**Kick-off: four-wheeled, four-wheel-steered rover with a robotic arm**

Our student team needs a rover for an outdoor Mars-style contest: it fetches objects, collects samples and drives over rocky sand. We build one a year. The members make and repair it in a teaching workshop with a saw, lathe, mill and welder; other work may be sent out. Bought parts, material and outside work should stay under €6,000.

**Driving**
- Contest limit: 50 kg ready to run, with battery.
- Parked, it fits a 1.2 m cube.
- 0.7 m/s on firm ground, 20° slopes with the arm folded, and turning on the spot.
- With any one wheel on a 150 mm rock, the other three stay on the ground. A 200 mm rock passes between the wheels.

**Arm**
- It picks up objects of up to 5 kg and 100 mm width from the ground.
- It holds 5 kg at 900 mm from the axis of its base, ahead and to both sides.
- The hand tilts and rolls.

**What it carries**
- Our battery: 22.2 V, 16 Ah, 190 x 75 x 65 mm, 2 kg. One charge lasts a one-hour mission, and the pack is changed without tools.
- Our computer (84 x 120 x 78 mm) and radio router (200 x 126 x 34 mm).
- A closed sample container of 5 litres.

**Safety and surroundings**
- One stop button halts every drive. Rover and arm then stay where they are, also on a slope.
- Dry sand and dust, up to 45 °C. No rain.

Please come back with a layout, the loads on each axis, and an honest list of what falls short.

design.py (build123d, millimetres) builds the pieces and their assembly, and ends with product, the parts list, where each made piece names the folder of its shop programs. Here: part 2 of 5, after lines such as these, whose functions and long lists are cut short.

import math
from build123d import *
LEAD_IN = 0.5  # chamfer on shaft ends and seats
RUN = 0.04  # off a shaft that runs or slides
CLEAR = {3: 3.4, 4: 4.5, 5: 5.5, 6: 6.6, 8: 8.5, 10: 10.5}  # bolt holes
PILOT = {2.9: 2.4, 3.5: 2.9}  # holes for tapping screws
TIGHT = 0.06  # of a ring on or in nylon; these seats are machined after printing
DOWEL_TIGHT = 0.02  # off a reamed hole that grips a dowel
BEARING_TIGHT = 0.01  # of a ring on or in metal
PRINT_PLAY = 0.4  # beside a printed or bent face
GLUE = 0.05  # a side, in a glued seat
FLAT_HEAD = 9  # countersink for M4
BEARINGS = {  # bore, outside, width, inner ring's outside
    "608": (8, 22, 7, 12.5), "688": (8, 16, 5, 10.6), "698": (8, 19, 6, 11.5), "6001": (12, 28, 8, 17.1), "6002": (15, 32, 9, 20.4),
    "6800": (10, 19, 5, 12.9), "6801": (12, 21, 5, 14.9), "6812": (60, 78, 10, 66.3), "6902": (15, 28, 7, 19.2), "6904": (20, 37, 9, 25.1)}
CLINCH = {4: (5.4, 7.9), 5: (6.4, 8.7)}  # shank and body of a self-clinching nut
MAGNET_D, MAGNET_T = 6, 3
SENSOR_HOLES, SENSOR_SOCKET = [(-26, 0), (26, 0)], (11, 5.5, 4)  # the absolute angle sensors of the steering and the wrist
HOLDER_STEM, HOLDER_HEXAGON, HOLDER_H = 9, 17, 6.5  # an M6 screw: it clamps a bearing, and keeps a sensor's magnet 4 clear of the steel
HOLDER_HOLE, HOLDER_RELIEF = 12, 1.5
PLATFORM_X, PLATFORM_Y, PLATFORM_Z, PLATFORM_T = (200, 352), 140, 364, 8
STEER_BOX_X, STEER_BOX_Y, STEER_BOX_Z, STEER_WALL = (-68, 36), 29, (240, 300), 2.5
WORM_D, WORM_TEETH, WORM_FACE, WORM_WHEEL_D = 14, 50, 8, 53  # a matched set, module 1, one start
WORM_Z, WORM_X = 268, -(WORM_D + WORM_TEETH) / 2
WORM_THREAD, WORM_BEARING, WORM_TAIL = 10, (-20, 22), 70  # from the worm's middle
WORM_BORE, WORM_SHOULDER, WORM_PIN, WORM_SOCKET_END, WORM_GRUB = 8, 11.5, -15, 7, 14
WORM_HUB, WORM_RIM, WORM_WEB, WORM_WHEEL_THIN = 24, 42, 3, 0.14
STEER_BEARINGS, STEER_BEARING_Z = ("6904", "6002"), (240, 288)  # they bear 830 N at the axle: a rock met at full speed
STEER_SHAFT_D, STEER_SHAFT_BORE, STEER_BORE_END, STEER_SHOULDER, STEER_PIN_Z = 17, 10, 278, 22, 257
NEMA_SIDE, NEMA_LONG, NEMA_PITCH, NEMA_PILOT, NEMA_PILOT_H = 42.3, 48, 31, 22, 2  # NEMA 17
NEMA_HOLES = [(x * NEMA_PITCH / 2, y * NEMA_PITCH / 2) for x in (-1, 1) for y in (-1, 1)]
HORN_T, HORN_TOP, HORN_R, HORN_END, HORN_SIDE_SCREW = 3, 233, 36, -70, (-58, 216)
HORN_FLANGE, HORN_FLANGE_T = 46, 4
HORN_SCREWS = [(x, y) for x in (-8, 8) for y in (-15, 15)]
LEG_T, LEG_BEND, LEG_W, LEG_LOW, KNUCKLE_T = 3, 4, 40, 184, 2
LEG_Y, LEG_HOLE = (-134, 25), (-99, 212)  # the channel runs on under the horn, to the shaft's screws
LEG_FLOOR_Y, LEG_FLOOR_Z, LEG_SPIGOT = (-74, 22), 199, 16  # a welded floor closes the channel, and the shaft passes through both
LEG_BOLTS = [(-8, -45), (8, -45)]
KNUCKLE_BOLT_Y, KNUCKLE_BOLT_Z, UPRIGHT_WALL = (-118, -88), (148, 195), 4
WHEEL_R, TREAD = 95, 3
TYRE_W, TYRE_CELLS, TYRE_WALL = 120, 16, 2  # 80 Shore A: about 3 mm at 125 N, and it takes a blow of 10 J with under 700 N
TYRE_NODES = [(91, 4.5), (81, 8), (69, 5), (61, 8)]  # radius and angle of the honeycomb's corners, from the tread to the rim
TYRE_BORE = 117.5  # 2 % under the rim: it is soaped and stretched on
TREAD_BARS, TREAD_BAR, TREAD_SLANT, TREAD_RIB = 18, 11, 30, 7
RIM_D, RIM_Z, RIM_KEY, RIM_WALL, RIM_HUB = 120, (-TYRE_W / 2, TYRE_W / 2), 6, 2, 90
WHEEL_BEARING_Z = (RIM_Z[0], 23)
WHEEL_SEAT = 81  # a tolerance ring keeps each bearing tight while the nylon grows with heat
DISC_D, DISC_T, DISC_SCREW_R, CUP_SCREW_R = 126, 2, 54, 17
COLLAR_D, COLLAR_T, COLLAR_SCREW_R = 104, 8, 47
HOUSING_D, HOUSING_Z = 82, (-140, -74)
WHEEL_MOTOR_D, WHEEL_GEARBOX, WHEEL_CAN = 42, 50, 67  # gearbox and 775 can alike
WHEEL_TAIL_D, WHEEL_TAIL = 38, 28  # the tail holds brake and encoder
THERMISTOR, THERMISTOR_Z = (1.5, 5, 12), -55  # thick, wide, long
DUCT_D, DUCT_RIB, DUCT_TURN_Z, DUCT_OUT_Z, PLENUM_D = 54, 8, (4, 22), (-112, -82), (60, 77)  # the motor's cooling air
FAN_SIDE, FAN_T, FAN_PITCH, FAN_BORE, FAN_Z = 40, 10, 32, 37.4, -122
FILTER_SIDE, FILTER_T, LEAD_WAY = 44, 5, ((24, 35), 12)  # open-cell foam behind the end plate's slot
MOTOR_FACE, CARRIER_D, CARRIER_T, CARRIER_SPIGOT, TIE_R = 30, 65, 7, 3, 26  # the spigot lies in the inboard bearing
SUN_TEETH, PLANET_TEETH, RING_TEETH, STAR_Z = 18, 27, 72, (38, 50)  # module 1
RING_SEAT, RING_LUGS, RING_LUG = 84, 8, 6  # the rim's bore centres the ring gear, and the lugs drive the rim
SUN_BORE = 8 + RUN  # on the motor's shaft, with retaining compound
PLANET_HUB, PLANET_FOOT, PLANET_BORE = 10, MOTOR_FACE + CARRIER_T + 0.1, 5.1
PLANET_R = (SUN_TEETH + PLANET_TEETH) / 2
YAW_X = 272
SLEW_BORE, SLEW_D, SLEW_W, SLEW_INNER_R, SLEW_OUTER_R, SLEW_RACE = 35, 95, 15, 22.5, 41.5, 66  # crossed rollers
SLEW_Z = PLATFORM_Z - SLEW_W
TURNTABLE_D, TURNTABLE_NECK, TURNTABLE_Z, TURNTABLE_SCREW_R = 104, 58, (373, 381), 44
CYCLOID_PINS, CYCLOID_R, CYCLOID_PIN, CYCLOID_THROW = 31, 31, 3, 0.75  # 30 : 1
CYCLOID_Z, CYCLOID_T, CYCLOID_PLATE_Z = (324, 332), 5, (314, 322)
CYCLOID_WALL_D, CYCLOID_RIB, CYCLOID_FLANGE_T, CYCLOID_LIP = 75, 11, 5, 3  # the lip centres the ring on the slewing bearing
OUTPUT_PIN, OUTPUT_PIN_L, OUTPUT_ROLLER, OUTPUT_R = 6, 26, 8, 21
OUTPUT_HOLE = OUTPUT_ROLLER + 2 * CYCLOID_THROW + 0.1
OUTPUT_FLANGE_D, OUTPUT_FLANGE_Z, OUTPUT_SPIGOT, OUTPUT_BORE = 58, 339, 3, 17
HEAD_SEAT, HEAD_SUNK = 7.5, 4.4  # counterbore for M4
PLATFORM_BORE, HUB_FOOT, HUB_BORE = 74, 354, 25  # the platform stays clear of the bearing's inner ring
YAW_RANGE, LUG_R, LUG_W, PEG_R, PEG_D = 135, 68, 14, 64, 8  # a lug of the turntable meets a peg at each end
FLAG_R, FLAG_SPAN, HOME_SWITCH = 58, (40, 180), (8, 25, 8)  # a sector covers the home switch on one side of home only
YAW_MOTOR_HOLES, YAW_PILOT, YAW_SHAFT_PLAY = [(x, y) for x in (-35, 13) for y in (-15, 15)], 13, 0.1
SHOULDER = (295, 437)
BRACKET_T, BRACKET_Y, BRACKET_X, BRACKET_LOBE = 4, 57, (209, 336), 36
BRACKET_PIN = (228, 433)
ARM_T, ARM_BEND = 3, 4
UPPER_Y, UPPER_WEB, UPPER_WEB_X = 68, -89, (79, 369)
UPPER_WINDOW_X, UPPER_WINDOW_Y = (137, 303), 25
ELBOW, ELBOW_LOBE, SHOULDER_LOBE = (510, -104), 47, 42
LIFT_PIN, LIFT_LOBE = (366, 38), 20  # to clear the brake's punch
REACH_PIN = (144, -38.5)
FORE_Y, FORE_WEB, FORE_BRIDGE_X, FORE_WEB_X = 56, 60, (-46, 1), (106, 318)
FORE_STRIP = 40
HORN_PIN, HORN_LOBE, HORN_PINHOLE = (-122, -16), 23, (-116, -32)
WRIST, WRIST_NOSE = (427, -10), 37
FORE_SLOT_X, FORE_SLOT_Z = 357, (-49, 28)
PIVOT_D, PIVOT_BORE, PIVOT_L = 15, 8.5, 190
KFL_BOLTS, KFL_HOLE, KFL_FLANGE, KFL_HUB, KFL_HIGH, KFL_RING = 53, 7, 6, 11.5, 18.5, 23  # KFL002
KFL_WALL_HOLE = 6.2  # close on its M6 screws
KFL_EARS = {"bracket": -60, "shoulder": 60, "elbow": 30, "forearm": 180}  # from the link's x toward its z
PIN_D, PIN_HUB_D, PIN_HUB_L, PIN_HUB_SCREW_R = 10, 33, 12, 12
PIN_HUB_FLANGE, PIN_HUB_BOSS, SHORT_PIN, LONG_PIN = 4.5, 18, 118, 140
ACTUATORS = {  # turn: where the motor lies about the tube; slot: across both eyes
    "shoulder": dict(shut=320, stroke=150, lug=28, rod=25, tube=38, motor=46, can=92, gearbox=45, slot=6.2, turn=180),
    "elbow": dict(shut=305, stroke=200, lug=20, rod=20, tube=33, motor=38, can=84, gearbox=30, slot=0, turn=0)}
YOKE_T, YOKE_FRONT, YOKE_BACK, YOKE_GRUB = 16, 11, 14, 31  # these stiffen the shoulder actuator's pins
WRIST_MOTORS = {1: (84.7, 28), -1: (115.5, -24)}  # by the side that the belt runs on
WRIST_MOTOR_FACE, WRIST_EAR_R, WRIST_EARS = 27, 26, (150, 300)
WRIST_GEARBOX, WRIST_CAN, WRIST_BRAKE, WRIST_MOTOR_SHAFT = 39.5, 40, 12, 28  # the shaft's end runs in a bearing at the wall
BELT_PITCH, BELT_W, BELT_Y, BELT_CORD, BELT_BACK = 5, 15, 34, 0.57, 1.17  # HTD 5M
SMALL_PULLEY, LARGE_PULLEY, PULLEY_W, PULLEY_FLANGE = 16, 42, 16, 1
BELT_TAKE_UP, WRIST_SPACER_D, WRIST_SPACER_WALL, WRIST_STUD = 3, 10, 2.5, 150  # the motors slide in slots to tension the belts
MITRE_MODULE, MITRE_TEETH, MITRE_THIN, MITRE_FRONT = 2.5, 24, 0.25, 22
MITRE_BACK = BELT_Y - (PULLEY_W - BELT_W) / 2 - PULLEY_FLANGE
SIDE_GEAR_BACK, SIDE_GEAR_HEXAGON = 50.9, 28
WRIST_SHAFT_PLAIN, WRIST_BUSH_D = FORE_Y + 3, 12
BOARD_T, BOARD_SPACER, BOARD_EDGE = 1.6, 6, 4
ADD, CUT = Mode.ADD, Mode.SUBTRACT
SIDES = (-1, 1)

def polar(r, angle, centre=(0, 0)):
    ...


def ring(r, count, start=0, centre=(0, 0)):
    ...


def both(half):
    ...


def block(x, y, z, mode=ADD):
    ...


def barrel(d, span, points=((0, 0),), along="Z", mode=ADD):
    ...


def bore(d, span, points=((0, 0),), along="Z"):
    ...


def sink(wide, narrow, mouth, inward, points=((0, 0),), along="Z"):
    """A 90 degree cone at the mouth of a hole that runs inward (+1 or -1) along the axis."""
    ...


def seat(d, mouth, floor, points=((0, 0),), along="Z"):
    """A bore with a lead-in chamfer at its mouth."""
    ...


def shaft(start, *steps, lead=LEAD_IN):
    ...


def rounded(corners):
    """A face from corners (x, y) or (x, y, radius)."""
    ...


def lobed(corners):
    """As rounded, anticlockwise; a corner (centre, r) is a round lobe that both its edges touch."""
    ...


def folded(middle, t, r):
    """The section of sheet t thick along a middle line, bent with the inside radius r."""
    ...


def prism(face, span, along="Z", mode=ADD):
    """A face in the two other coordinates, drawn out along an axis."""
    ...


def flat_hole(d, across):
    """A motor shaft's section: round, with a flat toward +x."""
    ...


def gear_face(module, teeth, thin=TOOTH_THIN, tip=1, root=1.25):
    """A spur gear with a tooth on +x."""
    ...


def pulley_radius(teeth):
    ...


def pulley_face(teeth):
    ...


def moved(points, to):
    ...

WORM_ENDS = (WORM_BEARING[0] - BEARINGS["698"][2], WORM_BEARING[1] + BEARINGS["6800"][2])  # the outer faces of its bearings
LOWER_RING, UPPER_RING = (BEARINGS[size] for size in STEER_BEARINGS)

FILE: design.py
def make_worm_shaft():
    with BuildPart() as spindle:
        shaft(-WORM_TAIL, (WORM_BORE - RUN / 2, WORM_THREAD), (WORM_SHOULDER, WORM_BEARING[1]), (BEARINGS["6800"][0] + BEARING_TIGHT, WORM_ENDS[1]))
        bore(5, (WORM_SOCKET_END, WORM_ENDS[1]))
        bore(3, (-WORM_D, 0), [(0, WORM_GRUB)], "Y")  # M3, onto the flat of the motor's shaft
        bore(3 - DOWEL_TIGHT, both(WORM_D), [(0, WORM_PIN)], "Y")
    return spindle.part


WORM_ROOT, WORM_GAP = WORM_D / 2 - 1.25, math.pi / 2 + 0.04
TOOTH_SLOPE = math.tan(math.radians(20))


def make_worm():
    with BuildPart() as worm:
        shaft(WORM_BEARING[0], (WORM_SHOULDER, -WORM_THREAD), (WORM_D + 2, WORM_THREAD), lead=0.3)
        start = -4 * math.pi
        half = [(r, WORM_GAP / 2 + (r - WORM_D / 2) * TOOTH_SLOPE) for r in (WORM_ROOT + 0.05, WORM_D / 2 + 1.2)]
        with BuildPart(mode=Mode.PRIVATE) as turn:
            with BuildSketch(Plane.XZ):
                Polygon(*[(r, start - w) for r, w in half], *[(r, start + w) for r, w in half[::-1]], align=None)
            sweep(path=Helix(math.pi, math.pi, WORM_D / 2, center=(0, 0, start), mode=Mode.PRIVATE), is_frenet=True)
        for n in range(8):
            add(Pos(0, 0, n * math.pi) * turn.part, mode=CUT)
        bore(WORM_BORE, (WORM_BEARING[0], WORM_THREAD))
        bore(3, both(WORM_D), [(0, WORM_PIN)], "Y")
    return worm.part


def throated_teeth(height):
    """The wheel's section so far from its middle: tips, flanks and roots all wrap round the worm."""
    def rise(r):
        return WORM_D / 2 - math.sqrt(r ** 2 - height ** 2)

    tip = min(rise(WORM_D / 2 - 1), (WORM_WHEEL_D - WORM_TEETH) / 2)
    thin = WORM_WHEEL_THIN * (1 + abs(height) / WORM_FACE) - 2 * rise(WORM_D / 2) * TOOTH_SLOPE
    twist = math.degrees(math.asin(2 * height / WORM_D)) / WORM_TEETH
    return Pos(0, 0, WORM_Z + height) * Rot(0, 0, twist) * gear_face(1, WORM_TEETH, thin, tip, -rise(WORM_D / 2 + 1.25))


def make_worm_wheel():
    with BuildPart() as rim:
        loft([throated_teeth(share * WORM_FACE / 2) for share in (-1, 0, 1)])
        bore(WORM_RIM, (WORM_Z - WORM_FACE, WORM_Z + WORM_FACE))
    with BuildPart() as wheel:
        low, top = STEER_BEARING_Z[0] + LOWER_RING[2], WORM_Z + WORM_FACE / 2
        shaft(low, (WORM_HUB, WORM_Z - WORM_WEB / 2), (WORM_RIM + 1, WORM_Z + WORM_WEB / 2), (WORM_HUB, top))
        seat(STEER_SHAFT_D, low, top)
        bore(4, both(WORM_HUB), [(0, STEER_PIN_Z)], "Y")
        add(rim.part)
    return wheel.part


HOLDER_Z = STEER_BEARING_Z[1] + UPPER_RING[2]
STEER_SHAFT_TOP = HOLDER_Z - LEAD_IN


def holder_thread(end):
    """The M6 hole for a magnet holder, in a shaft's upper end."""
    bore(6, (end - HOLDER_HOLE, end))
    bore(6.5, (end - HOLDER_RELIEF, end))


def make_steering_shaft():
    with BuildPart() as spindle:
        flange = HORN_TOP + HORN_FLANGE_T
        shaft(LEG_FLOOR_Z - LEAD_IN, (LEG_SPIGOT - RUN, HORN_TOP), (HORN_FLANGE, flange), (STEER_SHOULDER, STEER_BOX_Z[0]),
              (LOWER_RING[0], STEER_BEARING_Z[0] + LOWER_RING[2] - LEAD_IN), (STEER_SHAFT_D - RUN / 2, STEER_BEARING_Z[1]), (UPPER_RING[0], STEER_SHAFT_TOP))
        bore(STEER_SHAFT_BORE, (LEG_FLOOR_Z - LEAD_IN, STEER_BORE_END))
        holder_thread(STEER_SHAFT_TOP)
        bore(CLEAR[4], (HORN_TOP, flange), HORN_SCREWS)
        sink(FLAT_HEAD, CLEAR[4], flange, -1, HORN_SCREWS)
        bore(4 - DOWEL_TIGHT, both(STEER_SHAFT_D), [(0, STEER_PIN_Z)], "Y")
    return spindle.part


def make_magnet_holder():
    """Its head bears on z = 0."""
    with BuildPart() as holder:
        shaft(-HOLDER_STEM, (6, 1))
        hexagon(HOLDER_HEXAGON, (0, HOLDER_H))
        bore(MAGNET_D + 2 * GLUE, (HOLDER_H - MAGNET_T, HOLDER_H))
    return holder.part


def make_horn():
    with BuildPart() as horn:
        side, top = LEG_W / 2 + PRINT_PLAY + HORN_T / 2, HORN_TOP - HORN_T / 2
        prism(folded([(-side, top - 20), (-side, top), (side, top), (side, top - 20)], HORN_T, LEG_BEND), (HORN_END, -HORN_R - 2), "Y")
        web = (HORN_TOP - HORN_T, HORN_TOP)
        block(both(side - HORN_T / 2 - LEG_BEND), (-HORN_R - 2, 0), web)
        barrel(2 * HORN_R, web)
        bore(LEG_SPIGOT + 0.2, web)
        bore(CLEAR[4], web, HORN_SCREWS)
        bore(CLEAR[5], web, LEG_BOLTS)
        bore(CLEAR[3], both(LEG_W), [HORN_SIDE_SCREW], "X")
    return horn.part


LEG_TOP = HORN_TOP - HORN_T
LEG_INSIDE = (LEG_W / 2 - LEG_T, LEG_TOP - LEG_T)  # of the channel: half its width, and its web


def make_leg():
    with BuildPart() as leg:
        side, top, bend = LEG_W / 2 - LEG_T / 2, LEG_TOP - LEG_T / 2, LEG_BEND
        prism(folded([(-side, LEG_LOW), (-side, top), (side, top), (side, LEG_LOW)], LEG_T, bend), LEG_Y, "Y")
        edge, hem, web = LEG_TOP - LEG_T - bend - 2, LEG_FLOOR_Z - LEG_T, (LEG_TOP - LEG_T, LEG_TOP)
        prism(rounded([(LEG_Y[1], LEG_TOP), (LEG_Y[1], hem, 4), (HORN_END + 4, hem, 12),
                       (HORN_END - 6, LEG_LOW, 4), (LEG_Y[0], LEG_LOW, 4), (LEG_Y[0], LEG_LOW + 12), (LEG_Y[0] + 14, edge),
                       (LEG_Y[0] + 14, LEG_TOP)]), both(LEG_W), "X", Mode.INTERSECT)
        root = LEG_Y[0] + 14  # the end flap
        prism(folded([(root + 4, top), (root - 8, top), polar(40, 260, (root - 8, top))], LEG_T, bend), both(side - LEG_T / 2 - bend), "X")
        bore(CLINCH[5][0], web, LEG_BOLTS)
        bore(CLINCH[4][0], web, HORN_SCREWS)
        bore(LEG_SPIGOT, web)
        bore(CLEAR[4], both(LEG_W), [LEG_HOLE] + [(y, KNUCKLE_BOLT_Z[1]) for y in KNUCKLE_BOLT_Y], "X")
        bore(PILOT[2.9], both(LEG_W), [HORN_SIDE_SCREW], "X")
    return leg.part


def make_leg_floor():
    """With its two ends bent up, it makes the leg a closed box that bears torsion"""
    with BuildPart() as floor:
        half, top = (inside - 0.1 for inside in LEG_INSIDE)
        start, end, middle = LEG_FLOOR_Y[0] + LEG_T / 2, LEG_FLOOR_Y[1] + LEG_T / 2, LEG_FLOOR_Z + LEG_T / 2
        prism(folded([(start, top), (start, middle), (end, middle), (end, top)], LEG_T, LEG_BEND), both(half), "X")
        prism(rounded([(-half, LEG_FLOOR_Z), (half, LEG_FLOOR_Z), (half, top, LEG_BEND), (-half, top, LEG_BEND)]), LEG_Y, "Y", Mode.INTERSECT)
        bore(LEG_SPIGOT, (LEG_FLOOR_Z, LEG_FLOOR_Z + LEG_T))
    return floor.part


KNUCKLE_BOLTS = [(y, z) for y in KNUCKLE_BOLT_Y for z in KNUCKLE_BOLT_Z]


def make_knuckle_plate():
    with BuildPart() as plate:
        block((KNUCKLE_BOLT_Y[0] - 12, KNUCKLE_BOLT_Y[1] + 10), (KNUCKLE_BOLT_Z[0] - 11, KNUCKLE_BOLT_Z[1] + 11), (0, KNUCKLE_T))
        fillet(plate.edges().filter_by(Axis.Z), 5)
        bore(CLEAR[4], (0, KNUCKLE_T), KNUCKLE_BOLTS + [(sum(KNUCKLE_BOLT_Y) / 2, KNUCKLE_BOLT_Z[0])])
    return plate.part


def make_stepper():
    with BuildPart() as motor:
        for span, corner in (((-8, 0), 4.5), ((9 - NEMA_LONG, -8), 6), ((-NEMA_LONG, 9 - NEMA_LONG), 4.5)):
            with BuildSketch(Plane.XY.offset(span[0])) as section:
                Rectangle(NEMA_SIDE, NEMA_SIDE)
                chamfer(section.vertices(), corner)
            extrude(amount=span[1] - span[0])
        barrel(NEMA_PILOT, (0, NEMA_PILOT_H))
        bore(5.1, (-7, NEMA_PILOT_H))
        bore(3, (-4.5, 0), NEMA_HOLES)
        bore(5.6, (-NEMA_LONG, 1.2 - NEMA_LONG), NEMA_HOLES + [(0, 0)])
        block(both(8), (-NEMA_SIDE / 2 - 5, -NEMA_SIDE / 2), (1 - NEMA_LONG, 9 - NEMA_LONG))  # socket
    return motor.part


def motor_shaft(d, across, start, end, flat):
    barrel(d, (start, end - flat))
    prism(flat_hole(d, across), (end - flat, end))


def make_stepper_shaft():
    with BuildPart() as spindle:
        motor_shaft(5, 4.5, -6.9, 24, 15)
    return spindle.part


def make_angle_sensor():
    with BuildPart() as module:
        x, y, z = SENSOR_SOCKET
        block(both(SENSOR_HOLES[1][0] + 4), both(9), (0, BOARD_T))
        block(both(2.5), both(2), (-1.2, 0))
        block(both(x), (y - 2.5, y + 2.5), (BOARD_T, z + 2))  # socket
        bore(3.2, (0, BOARD_T), SENSOR_HOLES)
    return module.part


# ---------------------------------------------------------------- wheel
TIE_RODS = ring(TIE_R, 4, 45)
WHEEL_MOTOR_HOLES = ring(16, 4, 45)  # the gearbox's face: four M4 on a 32 circle, pilot 25
PLANETS = ring(PLANET_R, 3)
DISC_SCREWS = ring(DISC_SCREW_R, 8)
COLLAR_SCREWS = ring(COLLAR_SCREW_R, 4, 45)
CUP_SCREWS = ring(CUP_SCREW_R, 4, 45)
FAN_HOLES = ring(FAN_PITCH / math.sqrt(2), 4)
FAN_SCREWS = FAN_HOLES[1::2]
MOTOR_TAIL = MOTOR_FACE - WHEEL_GEARBOX - WHEEL_CAN - WHEEL_TAIL
HOUSING_JOURNAL = BEARINGS["6812"][0] + TIGHT


def filter_outline():
    with BuildSketch() as outline:
        RectangleRounded(FILTER_SIDE, FILTER_SIDE, 7, rotation=45)
        RectangleRounded(LEAD_WAY[0][1] + 3, LEAD_WAY[1] + 8, 2, align=(Align.MIN, Align.CENTER))
    return outline.sketch


def make_motor_housing():
    """The fan draws air through the end plate's slot and a filter, and blows it inboard over and under the motor; it returns along both sides
    and leaves underneath"""
    with BuildPart() as housing:
        end, stub = HOUSING_Z
        shaft(end, (HOUSING_D, stub), (66, WHEEL_BEARING_Z[0]), (HOUSING_JOURNAL, WHEEL_BEARING_Z[0] + 12),
              (59.4, WHEEL_BEARING_Z[1] - 2), (HOUSING_JOURNAL, MOTOR_FACE))
        upright, rows = (LEG_Y[0] + 6, stub - 4), [z - WHEEL_R for z in KNUCKLE_BOLT_Z]
        block((HOUSING_D / 4, LEG_LOW - 0.5 - WHEEL_R), both(LEG_W / 2), upright)
        block((HOUSING_D / 4, rows[1] + 8), both(LEG_W / 2 - LEG_T), (upright[0] + 1, upright[1]))
        with BuildSketch() as hollow:  # a closed section, open at the top, with a sleeve round each bolt
            with Locations((HOUSING_D / 2 + 2, upright[0] + UPRIGHT_WALL)):
                Rectangle(HOUSING_D, upright[1] - upright[0] - 2 * UPRIGHT_WALL, align=Align.MIN)
            with Locations(*[(x, z) for x in rows for z in KNUCKLE_BOLT_Y]):
                Circle(6.5, mode=CUT)
        prism(hollow.sketch, both(LEG_INSIDE[0] - UPRIGHT_WALL), "Y", CUT)
        seat(WHEEL_MOTOR_D + 2 * PRINT_PLAY, MOTOR_FACE, MOTOR_TAIL + WHEEL_TAIL - 3)
        bore(WHEEL_TAIL_D + 2, (MOTOR_TAIL - 2, MOTOR_FACE))
        bore(FAN_BORE, (end, MOTOR_FACE))
        with BuildSketch() as ducts:  # between the ribs that hold the studs
            Circle(DUCT_D / 2)
            for angle in (45, 135):
                Rectangle(HOUSING_D, DUCT_RIB, rotation=angle, mode=CUT)
        for duct in ducts.faces():
            prism(duct, (FAN_Z + 2 if abs(duct.center().Y) < 1 else DUCT_OUT_Z[0], MOTOR_FACE), mode=CUT)
        bore(DUCT_D - 1, DUCT_TURN_Z)
        with BuildSketch() as fan_pocket:
            RectangleRounded(FAN_SIDE + 1, FAN_SIDE + 1, 3, rotation=45)
        prism(fan_pocket.sketch, (end, FAN_Z), mode=CUT)
        prism(filter_outline(), (end, end + FILTER_T), mode=CUT)
        with BuildSketch() as plenum:
            Circle(PLENUM_D[1] / 2)
            Circle(PLENUM_D[0] / 2, mode=CUT)
            Rectangle(HOUSING_D, LEG_W, align=(Align.MIN, Align.CENTER), mode=CUT)
        prism(plenum.sketch, (end, stub - 3), mode=CUT)
        block(both(8), both(PLENUM_D[0] / 2 + 1), DUCT_OUT_Z, CUT)
        for y in (-12, 0, 12):  # outlets
            block((-HOUSING_D / 2 - 1, -PLENUM_D[0] / 2 - 1), (y - 2.5, y + 2.5), (end + 10, stub - 14), CUT)
        block(LEAD_WAY[0], both(LEAD_WAY[1] / 2), (end, MOTOR_TAIL + 9), CUT)  # the leads pass the fan here
        bore(PILOT[2.9], (FAN_Z, FAN_Z + 8), FAN_SCREWS)
        bore(CLEAR[4], (end, MOTOR_FACE), TIE_RODS)
        bore(CLEAR[4], both(LEG_W), [(z - WHEEL_R, y) for y, z in KNUCKLE_BOLTS], "Y")
    return housing.part


def make_fan():
    """It blows toward +z; its blades are left off"""
    with BuildPart() as fan:
        with BuildSketch():
            RectangleRounded(FAN_SIDE, FAN_SIDE, 3.4, rotation=45)
            Circle(FAN_BORE / 2, mode=CUT)
            Circle(10.5)
            with Locations(*FAN_HOLES):
                Circle(1.75, mode=CUT)
        extrude(amount=-FAN_T)
        with PolarLocations(FAN_BORE / 2 - 4.2, 3):  # struts
            Box(10, 3.8, 2, align=(Align.CENTER, Align.CENTER, Align.MAX))
    return fan.part


def make_fan_filter():
    """It closes round the leads, and comes out for washing when the end plate is off"""
    with BuildPart() as pad:
        with BuildSketch():
            add(filter_outline())
            with Locations((DUCT_D / 2 + 4, 0)):
                SlotOverall(LEAD_WAY[1] - 1, 5, rotation=90, mode=CUT)
        extrude(amount=FILTER_T)
    return pad.part


def make_motor_thermistor():
    """It lies on the can, in the upper duct"""
    with BuildPart() as pad:
        thick, wide, long = THERMISTOR
        block((0, WHEEL_MOTOR_D / 2 + thick), both(wide / 2), both(long / 2))
        bore(WHEEL_MOTOR_D + 2 * GLUE, both(long))
    return pad.part


def make_housing_end_plate():
    with BuildPart() as plate:
        with BuildSketch():
            Circle(HOUSING_D / 2)
            with Locations((HOUSING_D / 2, 0)):
                SlotOverall(HOUSING_D + 16, 16, mode=CUT)  # the leads leave here
            with Locations(*TIE_RODS):
                Circle(CLEAR[4] / 2, mode=CUT)
        extrude(amount=DISC_T)
    return plate.part


def make_planet_carrier():
    with BuildPart() as carrier:
        span = (0, CARRIER_T)
        shaft(0, (BEARINGS["6812"][0] - RUN, CARRIER_SPIGOT), (CARRIER_D, CARRIER_T))
        bore(12, span)
        bore(25, (0, 2.6))  # the gearmotor's pilot
        bore(4, span, TIE_RODS)
        bore(5 - DOWEL_TIGHT, span, PLANETS)
        bore(CLEAR[4], span, WHEEL_MOTOR_HOLES)
        sink(FLAT_HEAD, CLEAR[4], CARRIER_T, -1, WHEEL_MOTOR_HOLES)
    return carrier.part


def make_sun_gear():
    with BuildPart() as sun:
        prism(gear_face(1, SUN_TEETH), STAR_Z)
        prism(flat_hole(SUN_BORE, SUN_BORE - 1), STAR_Z, mode=CUT)
    return sun.part


def make_planet_gear():
    with BuildPart() as planet:
        prism(gear_face(1, PLANET_TEETH), STAR_Z)
        barrel(PLANET_HUB, (PLANET_FOOT, STAR_Z[0]))
        bore(PLANET_BORE, (MOTOR_FACE, STAR_Z[1]))
    return planet.part


def ring_lugs(play):
    with BuildSketch() as lugs:
        with PolarLocations(RING_SEAT / 2, RING_LUGS, 180 / RING_LUGS):
            Rectangle(RIM_HUB - RING_SEAT + 4 * play, RING_LUG + play)
    return lugs.sketch


def make_ring_gear():
    with BuildPart() as cup:
        floor = STAR_Z[1] + 2 * PRINT_PLAY
        shaft(STAR_Z[0], (RING_SEAT - RUN, STAR_Z[1]), (RING_SEAT - 1, RIM_Z[1]))
        prism(ring_lugs(0), (RIM_Z[1] - RING_LUG, RIM_Z[1]))
        prism(gear_face(1, RING_TEETH, -0.2, 1.25, 0.8), (STAR_Z[0], floor), mode=CUT)
        with BuildSketch() as hollow:  # what stays of the floor keeps the planets on their pins
            Circle(RING_TEETH / 2 - 2)
            Circle(PLANET_R + 2, mode=CUT)
        prism(hollow.sketch, (floor, RIM_Z[1] - 2.5), mode=CUT)
        bore(20, (floor, RIM_Z[1] - 2.5))
        bore(PILOT[3.5], (floor + 1, RIM_Z[1]), CUP_SCREWS)
    return cup.part


def rim_outline(d):
    with BuildSketch() as outline:
        Circle(d / 2)
        with PolarLocations(RIM_D / 2, 4, 45):
            Rectangle(5, RIM_KEY)  # keys that drive the tyre
    return outline.sketch


def make_rim():
    with BuildPart() as rim:
        prism(rim_outline(RIM_D), RIM_Z)
        with BuildSketch() as pockets:
            Circle(RIM_D / 2 - RIM_WALL)
            Circle(RIM_HUB / 2, mode=CUT)
            for n in range(len(DISC_SCREWS) // 2):
                Rectangle(RIM_D, RIM_WALL, rotation=360 * n / len(DISC_SCREWS), mode=CUT)
        prism(pockets.sketch, RIM_Z, mode=CUT)
        barrel(9, (RIM_Z[1] - 14, RIM_Z[1]), DISC_SCREWS)
        barrel(9, (RIM_Z[0], RIM_Z[0] + 12), COLLAR_SCREWS)
        _, outside, wide, _ = BEARINGS["6812"]
        bore(outside - 5, RIM_Z)
        seat(WHEEL_SEAT - TIGHT, RIM_Z[0], WHEEL_BEARING_Z[0] + wide)
        seat(WHEEL_SEAT - TIGHT, STAR_Z[0] - 2, WHEEL_BEARING_Z[1])
        seat(RING_SEAT, RIM_Z[1], STAR_Z[0] - 2)
        with BuildSketch(Plane.XZ) as relief:  # between the bearings
            low, high = WHEEL_BEARING_Z[0] + wide + 2, WHEEL_BEARING_Z[1] - 2
            inner, outer = outside / 2 - 3.5, RIM_HUB / 2 - RIM_WALL
            Polygon((inner, low), (outer, low + 3), (outer, high - 3), (inner, high), align=None)
        revolve(relief.sketch, Axis.Z, mode=CUT)
        prism(ring_lugs(PRINT_PLAY), (RIM_Z[1] - RING_LUG - PRINT_PLAY, RIM_Z[1]), mode=CUT)
        bore(PILOT[3.5], (RIM_Z[1] - 14, RIM_Z[1]), DISC_SCREWS)
        bore(PILOT[3.5], (RIM_Z[0], RIM_Z[0] + 12), COLLAR_SCREWS)
    return rim.part


def make_tolerance_ring():
    """As fitted, without its waves"""
    with BuildPart() as spring:
        _, outside, wide, _ = BEARINGS["6812"]
        barrel(WHEEL_SEAT, (0, wide))
        bore(outside - BEARING_TIGHT, (0, wide))
    return spring.part


def tyre_cells():
    """Four rows of a honeycomb; the rim's keys lie in place of four root cells."""
    def cell(corners, between):
        half = [(r, 180 / TYRE_CELLS - angle if between else angle) for r, angle in corners]
        with BuildSketch() as opening:
            Polygon(*[polar(r, angle) for r, angle in half], *[polar(r, -angle) for r, angle in half[::-1]], align=None)
            offset(amount=-TYRE_WALL / 2)
            fillet(opening.vertices(), 0.8)
        return opening.sketch

    large, root, outer, inner = cell(TYRE_NODES[:3], False), cell(TYRE_NODES[2:], False), cell(TYRE_NODES[:2], True), cell(TYRE_NODES[1:], True)
    step = 360 / TYRE_CELLS
    return [Rot(0, 0, step * n) * shape.face() for n in range(TYRE_CELLS)
            for shape in [large, Rot(0, 0, step / 2) * outer, Rot(0, 0, step / 2) * inner] + [root] * (step * n % 90 != 45)]


TREAD_R = WHEEL_R - TREAD / 2
TREAD_HALF = math.degrees(TREAD_BAR / 2 / TREAD_R)  # half a bar
TREAD_LAG = math.degrees(TYRE_W / 2 * math.tan(math.radians(TREAD_SLANT)) / TREAD_R)  # a chevron's ends, behind its point


def tyre_outside():
    """The tread band with its centre rib and chevrons, still solid."""
    with BuildPart() as drum:
        inner, outer = WHEEL_R - 2 * TREAD, WHEEL_R + 2 * TREAD
        with BuildSketch() as bar:
            Polygon(polar(inner, -TREAD_HALF), polar(outer, -TREAD_HALF), polar(outer, TREAD_HALF), polar(inner, TREAD_HALF), align=None)
        sections = [Pos(0, 0, n * TYRE_W / 2) * Rot(0, 0, -abs(n) * TREAD_LAG) * bar.sketch for n in (-1, -0.5, 0, 0.5, 1)]
        chevron = loft(sections, ruled=True, mode=Mode.PRIVATE)
        barrel(2 * (WHEEL_R - TREAD), RIM_Z)
        barrel(2 * (WHEEL_R + TREAD), both(TREAD_RIB / 2))
        with PolarLocations(0, TREAD_BARS, 180 / TREAD_BARS):
            add(chevron)
        Cylinder(WHEEL_R, 2 * TYRE_W, mode=Mode.INTERSECT)
    return drum.part


def make_tyre():
    with BuildPart() as tyre:
        add(tyre_outside())
        prism(Sketch([rim_outline(TYRE_BORE).face(), *tyre_cells()]), RIM_Z, mode=CUT)
    return tyre.part


def make_wheel_disc():
    with BuildPart() as disc:
        with BuildSketch() as windows:
            Circle(40)
            Circle(22, mode=CUT)
            for angle in (45, 135):
                Rectangle(DISC_D, 16, rotation=angle, mode=CUT)
            fillet(windows.vertices(), 2)
        span = (0, DISC_T)
        barrel(DISC_D, span)
        prism(windows.sketch, span, mode=CUT)
        bore(4, span, DISC_SCREWS + ring(COLLAR_SCREW_R - 1, 4) + ring(CUP_SCREW_R, 8))
        bore(10, span)
    return disc.part


def make_tyre_ring():
    with BuildPart() as clamp:
        span = (0, DISC_T)
        barrel(DISC_D, span)
        bore(74, span)
        bore(4, span, COLLAR_SCREWS)
    return clamp.part


def make_wheel_collar():
    with BuildPart() as collar:
        shaft(0, (COLLAR_D, COLLAR_T), lead=1)
        bore(68, (0, COLLAR_T))
        with BuildSketch() as pockets:
            for n in range(4):
                SlotArc(CenterArc((0, 0), 43, 90 * n - 30, 60, mode=Mode.PRIVATE), 13)
        prism(pockets.sketch, (2, COLLAR_T), mode=CUT)
        bore(4, (0, COLLAR_T), COLLAR_SCREWS)
    return collar.part


def gearmotor(d, lengths, boss, holes, screw, shaft_d, offset=0):
    """A gearmotor behind its face at z = 0: gearbox, can and a short stub at the tail."""
    gearbox, can, encoder = lengths
    centre = [(-offset, 0)]
    barrel(d, (-gearbox, 0), centre)
    barrel(d - 2, (-gearbox - can, -gearbox), centre)
    barrel(d / 3, (-gearbox - can - 3, -gearbox - can), centre)
    barrel(boss[0], (0, boss[1]))
    bore(shaft_d + 0.1, (-8, boss[1]))
    bore(screw[0], (-screw[1], 0), holes)

def encoder(d, back):
    """The Hall encoder on a motor's tail: board, magnet wheel and socket."""
    barrel(d, (back - BOARD_T, back))
    barrel(d / 2, (back - 9, back - BOARD_T))
    block((-d / 2 + 2, -d / 2 + 7), both(6.5), (back - 9, back - BOARD_T))


def make_wheel_motor():
    with BuildPart() as motor:
        gearmotor(WHEEL_MOTOR_D, (WHEEL_GEARBOX, WHEEL_CAN, WHEEL_TAIL), (25, 2.5), WHEEL_MOTOR_HOLES, (4, 8), 8)
        barrel(WHEEL_MOTOR_D, (-WHEEL_GEARBOX - WHEEL_CAN, -WHEEL_GEARBOX - 1))  # the can is as thick as the gearbox
        barrel(WHEEL_TAIL_D, (MOTOR_TAIL - MOTOR_FACE, -WHEEL_GEARBOX - WHEEL_CAN - 3))
    return motor.part


def make_wheel_motor_shaft():
    with BuildPart() as spindle:
        motor_shaft(8, 7, -7.9, 22, 16)
    return spindle.part


# ---------------------------------------------------------------- turntable with its cycloidal drive
SLEW_INNER_HOLES = ring(SLEW_INNER_R, 8)
TURNTABLE_SCREWS = ring(TURNTABLE_SCREW_R, 4, 45)
OUTPUT_PINS = ring(OUTPUT_R, 8, 22.5)
ECCENTRIC_TOP = OUTPUT_FLANGE_Z
ECCENTRIC_FOOT = CYCLOID_PLATE_Z[1] - BEARINGS["6801"][2]
YAW_HOME = Pos(*polar(FLAG_R + 1 + HOME_SWITCH[0] / 2, FLAG_SPAN[1], (YAW_X, 0)), PLATFORM_Z + PLATFORM_T)


def make_slewing_ring_outer():
    with BuildPart() as outer:
        shaft(0, (SLEW_D, SLEW_W))
        bore(SLEW_RACE + 0.1, (0, SLEW_W))
        bore(CLEAR[4], (0, SLEW_W), ring(SLEW_OUTER_R, 8))
        bore(8, (0, HEAD_SUNK), ring(SLEW_OUTER_R, 8))
    return outer.part


def make_slewing_ring_inner():
    with BuildPart() as inner:
        shaft(0, (SLEW_RACE, SLEW_W))
        bore(SLEW_BORE, (0, SLEW_W))
        bore(4, (0, SLEW_W), SLEW_INNER_HOLES)
    return inner.part


HUB_STEPS = [(SLEW_BORE - RUN, PLATFORM_Z), (TURNTABLE_NECK, TURNTABLE_Z[0])]


def turntable_outline():
    """The disc with the home switch's sector and the stop lug."""
    with BuildSketch() as outline:
        with BuildLine():
            arc = CenterArc((0, 0), FLAG_R, FLAG_SPAN[0], FLAG_SPAN[1] - FLAG_SPAN[0])
            Polyline(arc @ 1, (0, 0), arc @ 0)
        make_face()
        Circle(TURNTABLE_D / 2)
        RectangleRounded(LUG_R, LUG_W, 2, align=(Align.MIN, Align.CENTER))
        fillet(outline.vertices().filter_by(lambda v: Vector(v).length < TURNTABLE_D / 2 + 0.1), 4)
    return outline.sketch


def make_turntable():
    with BuildPart() as hub:
        top = TURNTABLE_Z[1]
        shaft(HUB_FOOT, *HUB_STEPS, (TURNTABLE_NECK, top))
        prism(turntable_outline(), TURNTABLE_Z)
        bore(HUB_BORE, (HUB_FOOT, top))
        bore(CLEAR[4], (PLATFORM_Z, top), SLEW_INNER_HOLES)
        sink(FLAT_HEAD, CLEAR[4], top, -1, SLEW_INNER_HOLES)
        bore(5, TURNTABLE_Z, TURNTABLE_SCREWS)
    return hub.part


CYCLOID_BOLTS = ring(SLEW_OUTER_R, 4, 45)
RING_PINS = ring(CYCLOID_R, CYCLOID_PINS)
CYCLOID_BORE = 2 * CYCLOID_R + 0.6
DISC_SEAT = BEARINGS["6902"][1] - BEARING_TIGHT
JOURNAL_SEAT = BEARINGS["6801"][1] + RUN  # the eccentric's bearings slide in, and are bonded
THROW_D, ECCENTRIC_JOURNAL = (BEARINGS[size][0] + BEARING_TIGHT for size in ("6902", "6801"))
DISC_RING_OVER = (BEARINGS["6902"][2] - CYCLOID_T) / 2  # each bearing stands out of its disc on both sides
ECCENTRIC_COLLAR = (CYCLOID_Z[0] + CYCLOID_T + DISC_RING_OVER, CYCLOID_Z[1] - DISC_RING_OVER)
PLATE_SPOT_FACE, ECCENTRIC_RELIEF = 2, 2.5


def cycloid_ring_outline():
    with BuildSketch() as outline:
        Circle(CYCLOID_WALL_D / 2)
        for angle in (45, 135):
            SlotCenterToCenter(2 * SLEW_OUTER_R, CYCLOID_RIB, rotation=angle)
        fillet(outline.vertices().filter_by(lambda v: Vector(v).length < CYCLOID_WALL_D / 2 + 0.1 and abs(v.X * v.Y) > 1), 4)
    return outline.sketch


def make_cycloid_ring():
    with BuildPart() as casing:
        low, top = CYCLOID_PLATE_Z[1], SLEW_Z + CYCLOID_LIP
        prism(cycloid_ring_outline(), (low, SLEW_Z - CYCLOID_FLANGE_T))
        barrel(SLEW_D + 2 * CYCLOID_LIP, (SLEW_Z - CYCLOID_FLANGE_T, top))
        bore(SLEW_D + RUN, (SLEW_Z, top))
        bore(SLEW_RACE + 2, (OUTPUT_FLANGE_Z, SLEW_Z))
        bore(CYCLOID_BORE, (low, OUTPUT_FLANGE_Z))
        bore(CYCLOID_PIN + RUN, (low, OUTPUT_FLANGE_Z), RING_PINS)
        bore(CLEAR[4], (low, top), CYCLOID_BOLTS)
    return casing.part


def make_cycloid_plate():
    """The eccentric's lower bearing, the motor's pilot and the ring's pins are all placed in one clamping."""
    with BuildPart() as plate:
        low, top = span = CYCLOID_PLATE_Z
        barrel(SLEW_D, span)
        bore(YAW_PILOT + RUN, span)
        bore(OUTPUT_BORE, (ECCENTRIC_FOOT - 1, top))
        bore(JOURNAL_SEAT, (ECCENTRIC_FOOT, top))
        bore(CYCLOID_PIN - DOWEL_TIGHT, span, RING_PINS)
        bore(CLEAR[4], span, CYCLOID_BOLTS + YAW_MOTOR_HOLES)
        bore(HEAD_SEAT, (top - HEAD_SUNK, top), YAW_MOTOR_HOLES)
        bore(HEAD_SEAT, (low, low + PLATE_SPOT_FACE), CYCLOID_BOLTS)
    return plate.part


def cycloid_outline(per_lobe=12):
    """The path of the ring's pins as the disc sees it, less their radius and 0.05 of play."""
    count, points = per_lobe * (CYCLOID_PINS - 1), []
    for n in range(count):
        t = 360 * n / count
        ring_way, throw_way = Vector(polar(1, t)), Vector(polar(1, CYCLOID_PINS * t))
        normal = (ring_way * CYCLOID_R - throw_way * CYCLOID_THROW * CYCLOID_PINS).normalized()
        points.append(ring_way * CYCLOID_R - throw_way * CYCLOID_THROW - normal * (CYCLOID_PIN / 2 + 0.05))
    return points


def make_cycloid_disc():
    with BuildPart() as disc:
        with BuildSketch():
            with BuildLine():
                points = cycloid_outline()
                for n in range(0, len(points), 2):
                    ThreePointArc(points[n], points[n + 1], points[(n + 2) % len(points)])
            make_face()
        extrude(amount=CYCLOID_T)
        bore(DISC_SEAT, (0, CYCLOID_T))
        bore(OUTPUT_HOLE, (0, CYCLOID_T), OUTPUT_PINS)
    return disc.part


def make_eccentric():
    """It runs in a bearing at each end. The motor's flat floats in its bore, so the motor gives torque and takes no side load."""
    with BuildPart() as eccentric:
        top = ECCENTRIC_TOP + BEARINGS["6801"][2]
        shaft(ECCENTRIC_FOOT, (ECCENTRIC_JOURNAL, top), lead=0.3)
        barrel(THROW_D, (CYCLOID_PLATE_Z[1], ECCENTRIC_COLLAR[0]), [(CYCLOID_THROW, 0)])
        barrel(18, ECCENTRIC_COLLAR)
        barrel(THROW_D, (ECCENTRIC_COLLAR[1], ECCENTRIC_TOP), [(-CYCLOID_THROW, 0)])
        prism(flat_hole(8 + YAW_SHAFT_PLAY, 7 + YAW_SHAFT_PLAY), (ECCENTRIC_FOOT, top), mode=CUT)
        bore(8.5, (ECCENTRIC_FOOT, ECCENTRIC_FOOT + ECCENTRIC_RELIEF))
    return eccentric.part


def make_output_flange():
    """Centred in the slewing bearing's bore, it holds the output pins and the eccentric's bearing."""
    with BuildPart() as flange:
        low, top = OUTPUT_FLANGE_Z, SLEW_Z + OUTPUT_SPIGOT
        shaft(low, (OUTPUT_FLANGE_D, SLEW_Z), (SLEW_BORE - RUN, top))
        seat(JOURNAL_SEAT, low, low + BEARINGS["6801"][2])
        bore(OUTPUT_BORE, (low, top))
        bore(CLEAR[4], (low, SLEW_Z), SLEW_INNER_HOLES)
        bore(HEAD_SEAT, (low, low + HEAD_SUNK), SLEW_INNER_HOLES)
        bore(OUTPUT_PIN - DOWEL_TIGHT, (low, SLEW_Z), OUTPUT_PINS)
    return flange.part


def make_output_roller():
    with BuildPart() as roller:
        low, top = CYCLOID_PLATE_Z[1] + 0.3, OUTPUT_FLANGE_Z - 0.3
        shaft(low, (OUTPUT_ROLLER, top), lead=0.3)
        bore(OUTPUT_PIN + RUN, (low, top))
    return roller.part


def make_home_switch():
    with BuildPart() as switch:
        wide, long, thick = HOME_SWITCH
        with BuildSketch():
            RectangleRounded(wide, long, 1)
        extrude(amount=thick)
    return switch.part


def make_yaw_motor():
    with BuildPart() as motor:
        block((-40, 18), both(20), (-33, 0))
        fillet(motor.edges().filter_by(Axis.Z), 3)
        barrel(31.5, (-92, -40), [(0, -16.5)], "X")
        barrel(26, (-103, -92), [(0, -16.5)], "X")
        barrel(YAW_PILOT, (0, 1))
        bore(8.1, (-8, 1))
        bore(4, (-6, 0), YAW_MOTOR_HOLES)
    return motor.part


def make_yaw_motor_shaft():
    with BuildPart() as spindle:
        motor_shaft(8, 7, -7.9, 17, 12)
    return spindle.part


# ---------------------------------------------------------------- arm
def kfl_holes(centre, angle):
    return ring(KFL_BOLTS / 2, 2, angle, centre)


def hub_holes(centre):
    return ring(PIN_HUB_SCREW_R, 3, 90, centre)


def pivot_holes(centre, angle, half):
    bore(PIVOT_D + 2, both(half), [centre], "Y")
    bore(KFL_WALL_HOLE, both(half), kfl_holes(centre, angle), "Y")


def pin_holes(centre, half):
    bore(PIN_D + 0.3, both(half), [centre], "Y")
    bore(CLEAR[4], both(half), hub_holes(centre), "Y")


def channel(half, web, open_side, t, r, span):
    """A U along x whose web's outer face lies at z = web."""
    side, floor = half - t / 2, web + math.copysign(t / 2, open_side - web)
    prism(folded([(-side, open_side), (-side, floor), (side, floor), (side, open_side)], t, r), span, "X")


def make_arm_bracket():
    with BuildPart() as bracket:
        floor, (rear, front) = TURNTABLE_Z[1], BRACKET_X
        channel(BRACKET_Y, floor, SHOULDER[1] + 50, BRACKET_T, 5, BRACKET_X)
        prism(lobed([(rear, floor - 1), (front, floor - 1), (front, SHOULDER[1] - 20), (SHOULDER, BRACKET_LOBE),
                     (BRACKET_PIN[0] + 26, BRACKET_PIN[1] + 20, 10), (rear, BRACKET_PIN[1] + 20, 16)]), both(BRACKET_Y), "Y", Mode.INTERSECT)
        pivot_holes(SHOULDER, KFL_EARS["bracket"], BRACKET_Y)
        pin_holes(BRACKET_PIN, BRACKET_Y)
        bore(CLEAR[5], (floor, floor + BRACKET_T), moved(TURNTABLE_SCREWS, (YAW_X, 0)))
    return bracket.part


def make_upper_arm():
    with BuildPart() as arm:
        (low, high), edge = UPPER_WEB_X, UPPER_WEB + ARM_T + ARM_BEND + 2
        channel(UPPER_Y, UPPER_WEB, edge, ARM_T, ARM_BEND, UPPER_WEB_X)
        wall = lobed([(low, edge), (high, edge), (high + 8, -66, 8), (403, -73, 30), (455, -112, 40), (ELBOW, ELBOW_LOBE), (405, 39),
                      (LIFT_PIN, LIFT_LOBE), (332, 22, 30), (290, 9, 80), (99, 3, 150), (44, 18), ((0, 0), SHOULDER_LOBE), (low - 12, -69, 6), (low - 12, edge + 4)])
        for hand in SIDES:
            prism(wall, (hand * (UPPER_Y - ARM_T), hand * UPPER_Y), "Y")
        block(UPPER_WINDOW_X, both(UPPER_WINDOW_Y), (UPPER_WEB, edge), CUT)
        pivot_holes((0, 0), KFL_EARS["shoulder"], UPPER_Y)
        pivot_holes(ELBOW, KFL_EARS["elbow"], UPPER_Y)
        pin_holes(LIFT_PIN, UPPER_Y)
        pin_holes(REACH_PIN, UPPER_Y)
    return arm.part


def wrist_ears(side):
    return [polar(WRIST_EAR_R, side * angle, WRIST_MOTORS[side]) for angle in WRIST_EARS]


def make_forearm():
    with BuildPart() as arm:
        edge = FORE_WEB - ARM_T - ARM_BEND - 2
        channel(FORE_Y, FORE_WEB, edge, ARM_T, ARM_BEND, (FORE_BRIDGE_X[0], FORE_WEB_X[1]))
        block((FORE_BRIDGE_X[1], FORE_WEB_X[0]), (-FORE_Y, FORE_STRIP), (edge, FORE_WEB), CUT)  # a strip ties the bridge to the web
        wall = lobed([(-100, -47, 30), (58, -51), (WRIST[0] - 44, -61, 20), (WRIST[0] - 27, -48), (WRIST, WRIST_NOSE), (WRIST[0] - 27, 28), (WRIST[0] - 50, edge, 30),
                      (-62, edge, 20), (-100, 20, 30), (HORN_PIN, HORN_LOBE)])
        for hand in SIDES:
            span = (hand * (FORE_Y - ARM_T), hand * FORE_Y)
            prism(wall, span, "Y")
            x, z = WRIST_MOTORS[-hand]  # this motor's tail passes the wall, in a notch
            bore(38, span, [(x, z)], "Y")
            block((x - 19, x + 19), span, (z, z - hand * 40), CUT)
            with BuildSketch() as slots:
                with Locations(WRIST_MOTORS[hand]):
                    SlotCenterToCenter(BELT_TAKE_UP, BEARINGS["688"][1] + 0.5)
                with Locations(*wrist_ears(hand), wrist_ears(-hand)[1]):
                    SlotCenterToCenter(BELT_TAKE_UP, CLEAR[4])
            prism(slots.sketch, span, "Y", CUT)
        block((FORE_SLOT_X - 2.5, FORE_SLOT_X + 2.5), both(FORE_Y), FORE_SLOT_Z, CUT)
        bore(4, both(FORE_Y), [(FORE_SLOT_X - 3, FORE_SLOT_Z[1] + 8)], "Y")
        pivot_holes((0, 0), KFL_EARS["forearm"], FORE_Y)
        pin_holes(HORN_PIN, FORE_Y)
        bore(CLEAR[3], both(FORE_Y), [HORN_PINHOLE], "Y")
        bore(WRIST_BUSH_D, both(FORE_Y), [WRIST], "Y")
        bore(3, (0, FORE_Y), moved(SENSOR_HOLES, WRIST), "Y")  # M3, for the pitch sensor
    return arm.part


def make_pivot_shaft():
    with BuildPart() as spindle:
        shaft(-PIVOT_L / 2, (PIVOT_D - RUN, PIVOT_L / 2), lead=1)
        bore(PIVOT_BORE, both(PIVOT_L / 2))
    return spindle.part


def make_short_pin():
    with BuildPart() as pin:
        shaft(-SHORT_PIN / 2, (PIN_D - RUN, SHORT_PIN / 2))
    return pin.part


def make_long_pin():
    with BuildPart() as pin:
        shaft(-LONG_PIN / 2, (PIN_D - RUN, LONG_PIN / 2))
    return pin.part


PIN_HUB_GRUB = PIN_HUB_L - 3.8


def make_pin_hub():
    with BuildPart() as hub:
        shaft(0, (PIN_HUB_D, PIN_HUB_FLANGE), (PIN_HUB_BOSS, PIN_HUB_L))
        seat(PIN_D, PIN_HUB_L, 0)
        bore(4, (0, PIN_HUB_L), hub_holes((0, 0)))
        bore(4, (0, 9), [(0, PIN_HUB_GRUB)], "Y")
    return hub.part


def make_set_collar():
    with BuildPart() as collar:
        shaft(0, (20, 10))
        bore(PIN_D, (0, 10))
        bore(5, (0, 10), [(0, 5)], "X")
    return collar.part


def make_kfl_housing():
    with BuildPart() as housing:
        with BuildSketch():
            Circle(21)
            with Locations(*kfl_holes((0, 0), 0)):
                Circle(7)
            flank = math.degrees(math.acos((21 - 7) / (KFL_BOLTS / 2)))
            ears = kfl_holes((0, 0), 0)
            Polygon(polar(7, -flank, ears[0]), polar(7, flank, ears[0]), polar(21, flank), polar(21, 180 - flank), polar(7, 180 - flank, ears[1]),
                    polar(7, 180 + flank, ears[1]), polar(21, 180 + flank), polar(21, -flank), align=None)
        extrude(amount=KFL_FLANGE)
        shaft(KFL_FLANGE - 1, (39, KFL_HUB), lead=1)
        bore(KFL_RING + 0.1, (0, KFL_HUB))
        bore(31, (KFL_HUB - 1.5, KFL_HUB))
        bore(KFL_HOLE, (0, KFL_FLANGE), ears)
    return housing.part


KFL_GRUB = KFL_HIGH - 3.5


def make_kfl_inner_ring():
    with BuildPart() as inner:
        shaft(1, (KFL_RING, KFL_HIGH))
        bore(PIVOT_D, (0, KFL_HIGH))
        bore(4, (0, KFL_RING), [(0, KFL_GRUB)], "Y")
    return inner.part


def actuator_eye(size, slot):
    bore(PIN_D + 0.2, both(size), along="Y")
    if slot:
        block(both(size), both(slot / 2), both(size / 2), CUT)


def make_actuator(shut, lug, rod, tube, motor, can, gearbox, slot, turn, **_):
    """A linear actuator's case, from its rear eye along z."""
    with BuildPart() as case:
        low, top = lug / 2 + 4, shut - rod / 2 - 9
        with BuildSketch(Plane.XY.offset(low)):
            with Locations(polar(motor / 2, turn)):
                SlotCenterToCenter(motor, motor + 6)
        extrude(amount=gearbox)
        fillet(case.edges().group_by(Axis.Z)[0] + case.edges().group_by(Axis.Z)[-1], 2.5)
        barrel(motor - 4, (low + gearbox, low + gearbox + can), [polar(motor, turn)])
        barrel(tube, (low + gearbox, top))
        barrel(tube + 3, (top - 14, top))
        block(both(lug / 2), both(lug / 2), (0, low))
        barrel(lug, both(lug / 2), along="Y")
        actuator_eye(lug + 1, slot)
        bore(rod + 0.2, (low + gearbox, top))
    return case.part


def make_actuator_rod(shut, lug, rod, gearbox, slot, **_):
    """From its eye along -z."""
    with BuildPart() as tube:
        shaft(lug / 2 + 4 + gearbox - shut, (rod, rod / 2), lead=1.5)
        actuator_eye(rod + 1, slot)
    return tube.part


BRACKET_YOKE, ARM_YOKE = (inside - PIN_HUB_L - PRINT_PLAY for inside in (BRACKET_Y - BRACKET_T, UPPER_Y - ARM_T))  # half lengths


def yoke(half):
    """It bridges the eye from hub to hub, so that the pin is hardly bent. The pin lies along y; the actuator comes from -x."""
    notch, floor = ACTUATORS["shoulder"]["lug"] / 2 + PRINT_PLAY, ACTUATORS["shoulder"]["lug"] / 2 + 1
    side = [(floor, notch, 2), (-YOKE_FRONT, notch, 2), (-YOKE_FRONT, half, 2), (YOKE_FRONT, half, 2), (floor + YOKE_BACK, notch + 8, 8)]
    prism(rounded([(x, -y, r) for x, y, r in side] + side[::-1]), both(YOKE_T / 2))
    bore(PIN_D, both(half), along="Y")
    bore(4, (-YOKE_FRONT, 0), [(-YOKE_GRUB, 0)], "X")  # M4


def make_bracket_yoke():
    with BuildPart() as bridge:
        yoke(BRACKET_YOKE)
    return bridge.part


def make_arm_yoke():
    with BuildPart() as bridge:
        yoke(ARM_YOKE)
    return bridge.part


# ---------------------------------------------------------------- wrist
WRIST_MOTOR_HOLES = ring(14, 4)
WRIST_MOTOR_L = WRIST_GEARBOX + WRIST_CAN + WRIST_BRAKE + 3  # to the encoder's board
WRIST_EAR_HOLES = [polar(WRIST_EAR_R, angle) for angle in WRIST_EARS]
PULLEY_GRUB = PULLEY_FLANGE + PULLEY_W / 2
LARGE_PULLEY_Z = (MITRE_BACK, MITRE_BACK + PULLEY_W + 2 * PULLEY_FLANGE)


def make_wrist_motor():
    with BuildPart() as motor:
        gearmotor(36, (WRIST_GEARBOX, WRIST_CAN + WRIST_BRAKE, 12), (22, 2.5), WRIST_MOTOR_HOLES, (3, 6), 8)
    return motor.part


def make_wrist_encoder():
    with BuildPart() as board:
        encoder(34, -WRIST_MOTOR_L)
    return board.part


def make_wrist_motor_shaft():
    with BuildPart() as spindle:
        motor_shaft(8 - RUN, 7 - RUN / 2, -7.9, WRIST_MOTOR_SHAFT, WRIST_MOTOR_SHAFT - 5)
    return spindle.part


def wrist_plate():
    """Two of these and two spacers make the cage that carries a small pulley between the motor and a bearing."""
    with BuildSketch() as outline:
        Circle(19)
        for angle in WRIST_EARS:
            with Locations(polar(WRIST_EAR_R / 2, angle)):
                SlotCenterToCenter(WRIST_EAR_R, 12, rotation=angle)
    prism(outline.sketch, both(ARM_T / 2))
    bore(CLEAR[4], both(ARM_T), WRIST_EAR_HOLES)


def make_wrist_motor_plate():
    with BuildPart() as plate:
        wrist_plate()
        bore(22.2, both(ARM_T))
        bore(CLEAR[3], both(ARM_T), WRIST_MOTOR_HOLES)
    return plate.part


def make_wrist_bearing_plate():
    with BuildPart() as plate:
        wrist_plate()
        bore(BEARINGS["688"][1] - BEARING_TIGHT, both(ARM_T))
    return plate.part


WRIST_SPACER = FORE_Y - 3 * ARM_T - WRIST_MOTOR_FACE


def make_wrist_spacer():
    with BuildPart() as spacer:
        barrel(WRIST_SPACER_D, (0, WRIST_SPACER))
        bore(WRIST_SPACER_D - 2 * WRIST_SPACER_WALL, (0, WRIST_SPACER))
    return spacer.part


def make_small_pulley():
    """Its one flange faces the motor, so that it slides into the belt."""
    with BuildPart() as pulley:
        top = PULLEY_FLANGE + PULLEY_W
        barrel(28, (0, PULLEY_FLANGE))
        prism(pulley_face(SMALL_PULLEY), (PULLEY_FLANGE, top))
        bore(8, (0, top))
        bore(4, (0, 14), [(0, PULLEY_GRUB)], "X")
    return pulley.part


def make_large_pulley():
    with BuildPart() as pulley:
        low, top = LARGE_PULLEY_Z
        prism(pulley_face(LARGE_PULLEY), (low, top))
        for z in (low, top - PULLEY_FLANGE):
            barrel(2 * pulley_radius(LARGE_PULLEY) + 5, (z, z + PULLEY_FLANGE))
        hexagon(SIDE_GEAR_HEXAGON + PRINT_PLAY / 2, (low, top), CUT)
        bore(11, (low, top), ring(22.5, 6, 30))
    return pulley.part


def belt_span(side):
    return math.dist(WRIST_MOTORS[side], WRIST)


def make_belt(side):
    """From the small pulley's centre along x."""
    span = belt_span(side)
    small, large = pulley_radius(SMALL_PULLEY) + 0.02, pulley_radius(LARGE_PULLEY) + 0.02
    leave = 90 + math.degrees(math.asin((large - small) / span))
    with BuildPart() as belt:
        with BuildSketch():
            for grow, mode in ((BELT_CORD + BELT_BACK, ADD), (0, CUT)):
                with BuildLine():
                    r, big = small + grow, large + grow
                    ThreePointArc(polar(r, leave), (-r, 0), polar(r, -leave))
                    ThreePointArc(polar(big, leave, (span, 0)), (span + big, 0), polar(big, -leave, (span, 0)))
                    for hand in SIDES:
                        Line(polar(r, hand * leave), polar(big, hand * leave, (span, 0)))
                make_face(mode=mode)
            for hand in SIDES:  # the teeth of the straight runs; those in the pulleys are left off
                run = [polar(at, hand * (leave - 90), polar(small, hand * leave)) for at in range(15, int(span) - 15, BELT_PITCH)]
                with Locations(*run):
                    Circle(1.5)
        extrude(amount=BELT_W)
    return belt.part


MITRE_R, MITRE_CONE = MITRE_MODULE * MITRE_TEETH / 2, math.sqrt(0.5)
MITRE_TIP = (MITRE_R + MITRE_MODULE * MITRE_CONE, MITRE_R - MITRE_MODULE * MITRE_CONE)
MITRE_BLANK = [(MITRE_TIP[0] * MITRE_FRONT / MITRE_TIP[1], MITRE_FRONT), MITRE_TIP, (2 * MITRE_R - MITRE_BACK, MITRE_BACK)]  # (radius, z)
